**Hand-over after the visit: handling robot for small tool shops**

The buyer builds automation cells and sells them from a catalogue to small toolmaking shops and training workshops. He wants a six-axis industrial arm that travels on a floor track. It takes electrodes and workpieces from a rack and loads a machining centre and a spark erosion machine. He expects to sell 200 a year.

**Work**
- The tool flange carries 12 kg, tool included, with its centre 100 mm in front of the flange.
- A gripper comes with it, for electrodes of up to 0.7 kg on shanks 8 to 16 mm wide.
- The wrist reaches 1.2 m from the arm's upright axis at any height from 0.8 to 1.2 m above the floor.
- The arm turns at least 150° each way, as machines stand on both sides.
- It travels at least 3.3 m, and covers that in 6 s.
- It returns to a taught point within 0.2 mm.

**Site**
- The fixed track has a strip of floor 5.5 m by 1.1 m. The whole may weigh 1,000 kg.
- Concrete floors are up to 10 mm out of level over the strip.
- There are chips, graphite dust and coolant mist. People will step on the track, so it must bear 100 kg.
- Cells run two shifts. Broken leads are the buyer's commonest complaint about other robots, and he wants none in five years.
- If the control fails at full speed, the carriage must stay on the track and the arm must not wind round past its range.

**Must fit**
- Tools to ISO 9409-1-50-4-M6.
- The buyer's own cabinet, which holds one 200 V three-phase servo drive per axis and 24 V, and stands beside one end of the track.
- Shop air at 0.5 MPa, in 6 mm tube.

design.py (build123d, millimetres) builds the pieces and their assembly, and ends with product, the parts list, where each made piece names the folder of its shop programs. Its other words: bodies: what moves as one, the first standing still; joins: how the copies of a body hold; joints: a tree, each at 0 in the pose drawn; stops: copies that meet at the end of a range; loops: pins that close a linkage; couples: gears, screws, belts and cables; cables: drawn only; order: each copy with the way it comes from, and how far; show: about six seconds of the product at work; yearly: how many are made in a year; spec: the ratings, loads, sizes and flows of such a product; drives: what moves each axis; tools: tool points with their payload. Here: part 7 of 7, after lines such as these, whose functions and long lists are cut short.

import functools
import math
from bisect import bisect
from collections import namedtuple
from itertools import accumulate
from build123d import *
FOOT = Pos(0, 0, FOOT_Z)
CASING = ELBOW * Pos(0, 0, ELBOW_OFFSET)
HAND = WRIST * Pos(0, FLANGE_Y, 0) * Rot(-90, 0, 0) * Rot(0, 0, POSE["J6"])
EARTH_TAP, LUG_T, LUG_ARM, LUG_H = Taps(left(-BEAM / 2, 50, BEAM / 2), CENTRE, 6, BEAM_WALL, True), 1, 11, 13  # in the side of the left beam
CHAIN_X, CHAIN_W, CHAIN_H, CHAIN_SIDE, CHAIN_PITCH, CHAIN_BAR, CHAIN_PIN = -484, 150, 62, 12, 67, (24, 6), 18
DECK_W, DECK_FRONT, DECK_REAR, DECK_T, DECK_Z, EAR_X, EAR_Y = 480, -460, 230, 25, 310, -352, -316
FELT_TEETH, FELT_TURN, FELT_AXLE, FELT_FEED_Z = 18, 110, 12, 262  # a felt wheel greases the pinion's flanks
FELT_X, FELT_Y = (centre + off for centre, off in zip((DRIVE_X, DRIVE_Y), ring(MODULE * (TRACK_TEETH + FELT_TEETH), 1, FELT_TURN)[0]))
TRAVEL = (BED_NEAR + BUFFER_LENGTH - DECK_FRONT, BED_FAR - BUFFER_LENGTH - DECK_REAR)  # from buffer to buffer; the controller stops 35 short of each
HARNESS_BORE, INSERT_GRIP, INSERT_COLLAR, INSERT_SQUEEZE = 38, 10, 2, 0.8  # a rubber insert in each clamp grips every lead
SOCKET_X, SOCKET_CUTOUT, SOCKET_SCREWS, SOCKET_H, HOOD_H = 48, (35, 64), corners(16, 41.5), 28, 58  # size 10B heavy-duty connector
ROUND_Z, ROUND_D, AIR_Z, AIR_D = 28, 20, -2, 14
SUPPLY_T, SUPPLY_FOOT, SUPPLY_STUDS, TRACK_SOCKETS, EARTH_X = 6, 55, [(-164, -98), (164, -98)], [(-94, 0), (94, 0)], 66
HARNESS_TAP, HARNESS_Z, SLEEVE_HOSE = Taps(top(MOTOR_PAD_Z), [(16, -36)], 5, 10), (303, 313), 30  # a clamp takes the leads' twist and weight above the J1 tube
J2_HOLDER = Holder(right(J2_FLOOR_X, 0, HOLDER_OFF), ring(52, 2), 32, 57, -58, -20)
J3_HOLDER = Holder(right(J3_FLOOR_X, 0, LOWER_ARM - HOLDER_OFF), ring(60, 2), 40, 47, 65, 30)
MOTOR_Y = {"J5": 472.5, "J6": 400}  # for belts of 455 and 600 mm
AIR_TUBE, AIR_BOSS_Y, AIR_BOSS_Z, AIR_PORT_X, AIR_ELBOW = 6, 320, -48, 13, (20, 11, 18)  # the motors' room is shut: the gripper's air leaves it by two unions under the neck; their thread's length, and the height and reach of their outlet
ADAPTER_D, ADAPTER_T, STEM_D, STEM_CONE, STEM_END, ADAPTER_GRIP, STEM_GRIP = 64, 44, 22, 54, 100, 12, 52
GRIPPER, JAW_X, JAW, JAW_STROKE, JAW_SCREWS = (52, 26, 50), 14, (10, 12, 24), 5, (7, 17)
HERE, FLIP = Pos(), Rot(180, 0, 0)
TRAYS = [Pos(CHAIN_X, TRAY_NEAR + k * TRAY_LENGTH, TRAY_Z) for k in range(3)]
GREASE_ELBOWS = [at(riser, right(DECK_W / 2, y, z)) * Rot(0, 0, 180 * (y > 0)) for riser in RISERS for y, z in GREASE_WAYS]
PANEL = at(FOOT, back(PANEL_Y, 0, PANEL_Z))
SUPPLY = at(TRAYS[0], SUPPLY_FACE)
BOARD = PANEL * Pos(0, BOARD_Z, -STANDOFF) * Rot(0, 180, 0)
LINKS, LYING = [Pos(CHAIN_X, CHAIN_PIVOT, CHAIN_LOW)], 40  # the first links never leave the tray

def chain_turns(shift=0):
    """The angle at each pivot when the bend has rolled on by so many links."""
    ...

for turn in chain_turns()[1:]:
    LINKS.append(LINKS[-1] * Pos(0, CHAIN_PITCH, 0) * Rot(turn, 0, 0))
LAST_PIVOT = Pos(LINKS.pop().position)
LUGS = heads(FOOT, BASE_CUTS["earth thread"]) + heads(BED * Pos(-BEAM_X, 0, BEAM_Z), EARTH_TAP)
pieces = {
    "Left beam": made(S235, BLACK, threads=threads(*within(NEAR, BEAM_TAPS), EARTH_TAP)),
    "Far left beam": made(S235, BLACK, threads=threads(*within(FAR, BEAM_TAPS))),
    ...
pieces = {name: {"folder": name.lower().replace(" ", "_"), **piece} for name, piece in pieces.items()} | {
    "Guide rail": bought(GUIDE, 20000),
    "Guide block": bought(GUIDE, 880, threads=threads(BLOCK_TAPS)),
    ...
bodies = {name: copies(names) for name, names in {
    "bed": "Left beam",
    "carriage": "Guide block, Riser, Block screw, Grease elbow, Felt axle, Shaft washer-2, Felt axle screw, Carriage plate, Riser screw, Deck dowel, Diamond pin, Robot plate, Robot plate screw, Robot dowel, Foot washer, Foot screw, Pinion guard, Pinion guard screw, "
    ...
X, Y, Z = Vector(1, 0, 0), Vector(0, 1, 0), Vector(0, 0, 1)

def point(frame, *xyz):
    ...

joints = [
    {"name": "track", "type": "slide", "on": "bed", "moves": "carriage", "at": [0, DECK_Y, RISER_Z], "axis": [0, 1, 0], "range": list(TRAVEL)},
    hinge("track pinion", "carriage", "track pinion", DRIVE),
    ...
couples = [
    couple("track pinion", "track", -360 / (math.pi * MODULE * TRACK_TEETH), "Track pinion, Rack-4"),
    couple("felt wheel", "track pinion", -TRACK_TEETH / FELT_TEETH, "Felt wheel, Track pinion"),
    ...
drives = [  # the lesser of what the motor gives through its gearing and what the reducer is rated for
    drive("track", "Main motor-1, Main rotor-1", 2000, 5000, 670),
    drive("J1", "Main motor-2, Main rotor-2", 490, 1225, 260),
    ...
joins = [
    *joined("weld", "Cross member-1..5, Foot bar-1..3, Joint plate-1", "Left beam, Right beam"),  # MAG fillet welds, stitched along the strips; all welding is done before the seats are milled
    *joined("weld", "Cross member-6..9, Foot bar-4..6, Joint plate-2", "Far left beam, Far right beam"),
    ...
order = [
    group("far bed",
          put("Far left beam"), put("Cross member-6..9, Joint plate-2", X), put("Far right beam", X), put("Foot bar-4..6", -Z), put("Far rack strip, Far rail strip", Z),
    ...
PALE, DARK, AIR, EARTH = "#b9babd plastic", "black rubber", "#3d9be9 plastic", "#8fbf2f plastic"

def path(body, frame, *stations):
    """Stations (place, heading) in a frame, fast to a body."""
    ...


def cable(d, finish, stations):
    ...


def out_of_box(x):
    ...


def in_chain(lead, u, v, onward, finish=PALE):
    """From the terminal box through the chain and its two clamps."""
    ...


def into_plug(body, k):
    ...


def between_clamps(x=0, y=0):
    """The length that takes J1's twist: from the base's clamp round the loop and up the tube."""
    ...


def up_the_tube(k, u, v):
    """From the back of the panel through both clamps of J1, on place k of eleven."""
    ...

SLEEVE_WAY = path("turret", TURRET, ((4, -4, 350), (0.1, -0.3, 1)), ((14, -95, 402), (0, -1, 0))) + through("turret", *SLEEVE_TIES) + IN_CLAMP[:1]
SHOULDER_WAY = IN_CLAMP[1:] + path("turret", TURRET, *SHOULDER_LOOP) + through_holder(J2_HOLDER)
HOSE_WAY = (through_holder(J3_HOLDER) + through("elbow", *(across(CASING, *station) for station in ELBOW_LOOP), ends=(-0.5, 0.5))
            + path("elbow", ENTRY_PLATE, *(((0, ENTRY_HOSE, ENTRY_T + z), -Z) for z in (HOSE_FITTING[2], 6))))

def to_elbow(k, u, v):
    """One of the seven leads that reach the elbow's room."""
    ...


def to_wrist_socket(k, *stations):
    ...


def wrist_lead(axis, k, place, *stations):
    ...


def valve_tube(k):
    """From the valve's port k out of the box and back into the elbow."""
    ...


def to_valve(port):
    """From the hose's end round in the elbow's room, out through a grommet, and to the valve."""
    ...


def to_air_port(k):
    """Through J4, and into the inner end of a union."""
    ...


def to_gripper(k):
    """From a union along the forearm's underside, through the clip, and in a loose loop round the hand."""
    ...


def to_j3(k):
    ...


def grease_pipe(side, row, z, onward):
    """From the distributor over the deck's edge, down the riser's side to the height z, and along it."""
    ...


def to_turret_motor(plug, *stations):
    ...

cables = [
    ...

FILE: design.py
    in_chain("track encoder", *TRACK_SOCKETS[1], path("carriage", HERE, ((-420, -90, 410), (0.5, -1, 0.1)), ((-282, -250, 490), (0.3, -1, 0.5))) + into_plug("carriage", 2)),
    cable(11, DARK, up_the_tube(5, -54, 20) + to_turret_motor(3, ((-60, 28, 356), (-1, 0.1, 0)), ((-168, 18, 322), (-1, -0.5, -0.2)))),
    cable(6, DARK, up_the_tube(4, 44, 20) + to_turret_motor(4, ((-12, 24, 366), (-0.4, 0.5, 1)), ((-110, 28, 372), (-1, 0, -0.2)), ((-204, -24, 364), (-0.1, -1, 0)))),
    cable(11, DARK, up_the_tube(3, -42, 20) + to_turret_motor(5, ((-50, 34, 343), (-1, 0.3, 0)), ((-108, 72, 328), (-0.1, 1, 0)))),
    cable(6, DARK, up_the_tube(6, 52, 20) + to_turret_motor(6, ((-8, 22, 354), (-0.6, 0.7, 0.6)), ((-96, 40, 352), (-1, 0.3, 0)), ((-156, 100, 344), (0, 1, 0.2)))),
    cable(9, DARK, to_elbow(0, -53, 6) + to_j3(0)),
    cable(6, DARK, to_elbow(1, 44, 6) + to_j3(1)),
    cable(7, DARK, to_elbow(2, -44, 6) + path("elbow", CASING, ((46, 20, 58), (-0.8, -0.6, -0.6)), ((8, 24, 48), (-0.6, 1, 0.15)), ((0, 55, 56), Y))),  # J4
    cable(7, DARK, to_elbow(3, -52, -8) + to_wrist_socket(0, ((54, 24, 16), (0, -0.5, -1)))),
    cable(7, DARK, to_elbow(4, -44, -8) + to_wrist_socket(1, ((46, 30, 10), (-0.2, -0.3, -1)))),
    cable(7, DARK, wrist_lead("J5", 1, 3, ((3, 266, 13), (0.15, 1, 0.1)), ((16, 345, 22), (0.2, 1, 0.35)), ((30, MOTOR_Y["J6"], 35), (0.15, 1, 0)))),
    cable(7, DARK, wrist_lead("J6", 0, 0, ((-4, 250, 3), (0.05, 1, 0)), ((0, 318, -12), (-0.1, 1, -0.15)))),
    cable(5, DARK, to_elbow(5, 0, ROUND_Z) + to_valve(3)),  # valve coil
    cable(6, AIR, to_elbow(6, 0, AIR_Z) + to_valve(0)),  # air to the valve
    *(cable(AIR_TUBE, AIR, valve_tube(k + 1) + to_air_port(k)) for k in (0, 1)),
    *(cable(AIR_TUBE, AIR, to_gripper(k)) for k in (0, 1)),
    cable(5, DARK, path("carriage", BOARD, ((10, 9.5, 9), Z)) + path("carriage", PANEL, ((19, -18, -48), X), ((SOCKET_X, -16, -12), Z))),  # battery to the encoder socket
    cable(4, EARTH, path("carriage", PANEL, ((-SOCKET_X - 8, -22, -12), -Z)) + path("carriage", FOOT, ((-40, -112, 34), (0.5, 1, -0.2)), ((-4, -84, 62), (0.3, 0.3, 1))) + path("carriage", LUGS[0], ((0, LUG_ARM, LUG_H), -Z))),
    cable(4, EARTH, path("bed", SUPPLY, ((8 - SOCKET_X, 24, -12), -Z), ((10, 12, -70), (1, -0.4, -0.7))) + out_of_box(EARTH_X) + path("bed", TRAYS[0], ((EARTH_X + 16, 6, 50), (0.6, 0, 1)), ((160, 56, 84), (1, 0.5, 0))) + path("bed", LUGS[1], ((0, LUG_ARM, LUG_H), -Z))),
    cable(HARNESS_BORE, DARK, between_clamps()),  # slack sleeve of PTFE cloth, tied to the two clamps, which keeps the leads off tube, base and cover
    cable(SLEEVE_HOSE, "#aaa5a3 plastic", SLEEVE_WAY),  # sleeve round the harness; the ties that hold the leads inside the castings are left out
    cable(J2_HOLDER.hose, DARK, SLEEVE_WAY[-1:] + SHOULDER_WAY),  # corrugated PUR hose at the shoulder, drawn smooth
    cable(J3_HOLDER.hose, DARK, HOSE_WAY),  # corrugated PUR hose at the elbow, drawn smooth
    grease_pipe(-1, 0, FELT_FEED_Z, path("carriage", HERE, ((-DECK_W / 2 - 9, EAR_Y, FELT_FEED_Z), -Y), ((FELT_X + 14, FELT_Y, FELT_FEED_Z), -X))),
    *(grease_pipe(side, row, elbow.position.Z, path("carriage", elbow, ((14, 0, 7), -X))) for elbow, (side, row) in zip(GREASE_ELBOWS, ((-1, 2), (-1, 1), (1, 0), (1, 2)))),  # to the four guide blocks
]

CHAIN_SLACK = 0.5


def run(links, seconds, **arm):
    rolled = lambda n: {f"link {k}": now - then for k, (now, then) in enumerate(zip(chain_turns(-n), chain_turns())) if LYING < k < len(LINKS) - 1}
    return [{"move": {"track": -2 * CHAIN_PITCH * n - CHAIN_SLACK, **rolled(n), **{joint: to * n / links for joint, to in arm.items()}}, "seconds": seconds / links, "steady": True} for n in range(1, links + 1)]


product = {
    "name": "Six-axis arm on a floor track",
    "yearly": 200,
    "pieces": pieces,
    "bodies": bodies,
    "joins": joins,
    "joints": joints,
    "couples": couples,
    "drives": drives,
    "stops": [{"joint": "track", "at": TRAVEL[0], "between": ["Carriage plate-1", "Buffer-1"]}, {"joint": "track", "at": TRAVEL[1], "between": ["Carriage plate-1", "Buffer-3"]}],
    "loops": [{"between": [f"link {len(LINKS) - 1}", "carriage"], "at": point(LAST_PIVOT, CHAIN_W / 2 - CHAIN_SIDE / 2, 0, 0), "axis": [1, 0, 0]}],
    "tools": [{"on": "Tool flange-1", "at": point(HAND, 0, 0, STEM_END), "payload_kg": 12}],  # the arm's rated load, tool included, at its centre; the gripper drawn holds 0.7 kg
    "cables": cables,
    "order": order,
    "show": [
        {"move": {"J2": 40, "J3": 30, "J5": 10, "right jaw": JAW_STROKE}, "seconds": 0.9},
        {"move": {"right jaw": -2}, "seconds": 0.2},
        {"move": {"J2": 0, "J3": 10, "J5": -10, "track": -CHAIN_SLACK}, "seconds": 0.7},
        *run(12, 2.6, J1=-85, J4=90, J6=180),
        {"move": {"J2": 50, "J3": 65, "J4": 0, "J5": 75, "J6": 90}, "seconds": 0.9},
        {"move": {"right jaw": JAW_STROKE}, "seconds": 0.2},
        {"move": {"J2": 10, "J3": 20, "J5": 60}, "seconds": 0.7},
    ],
    "spec": {"grams": 840000},
}
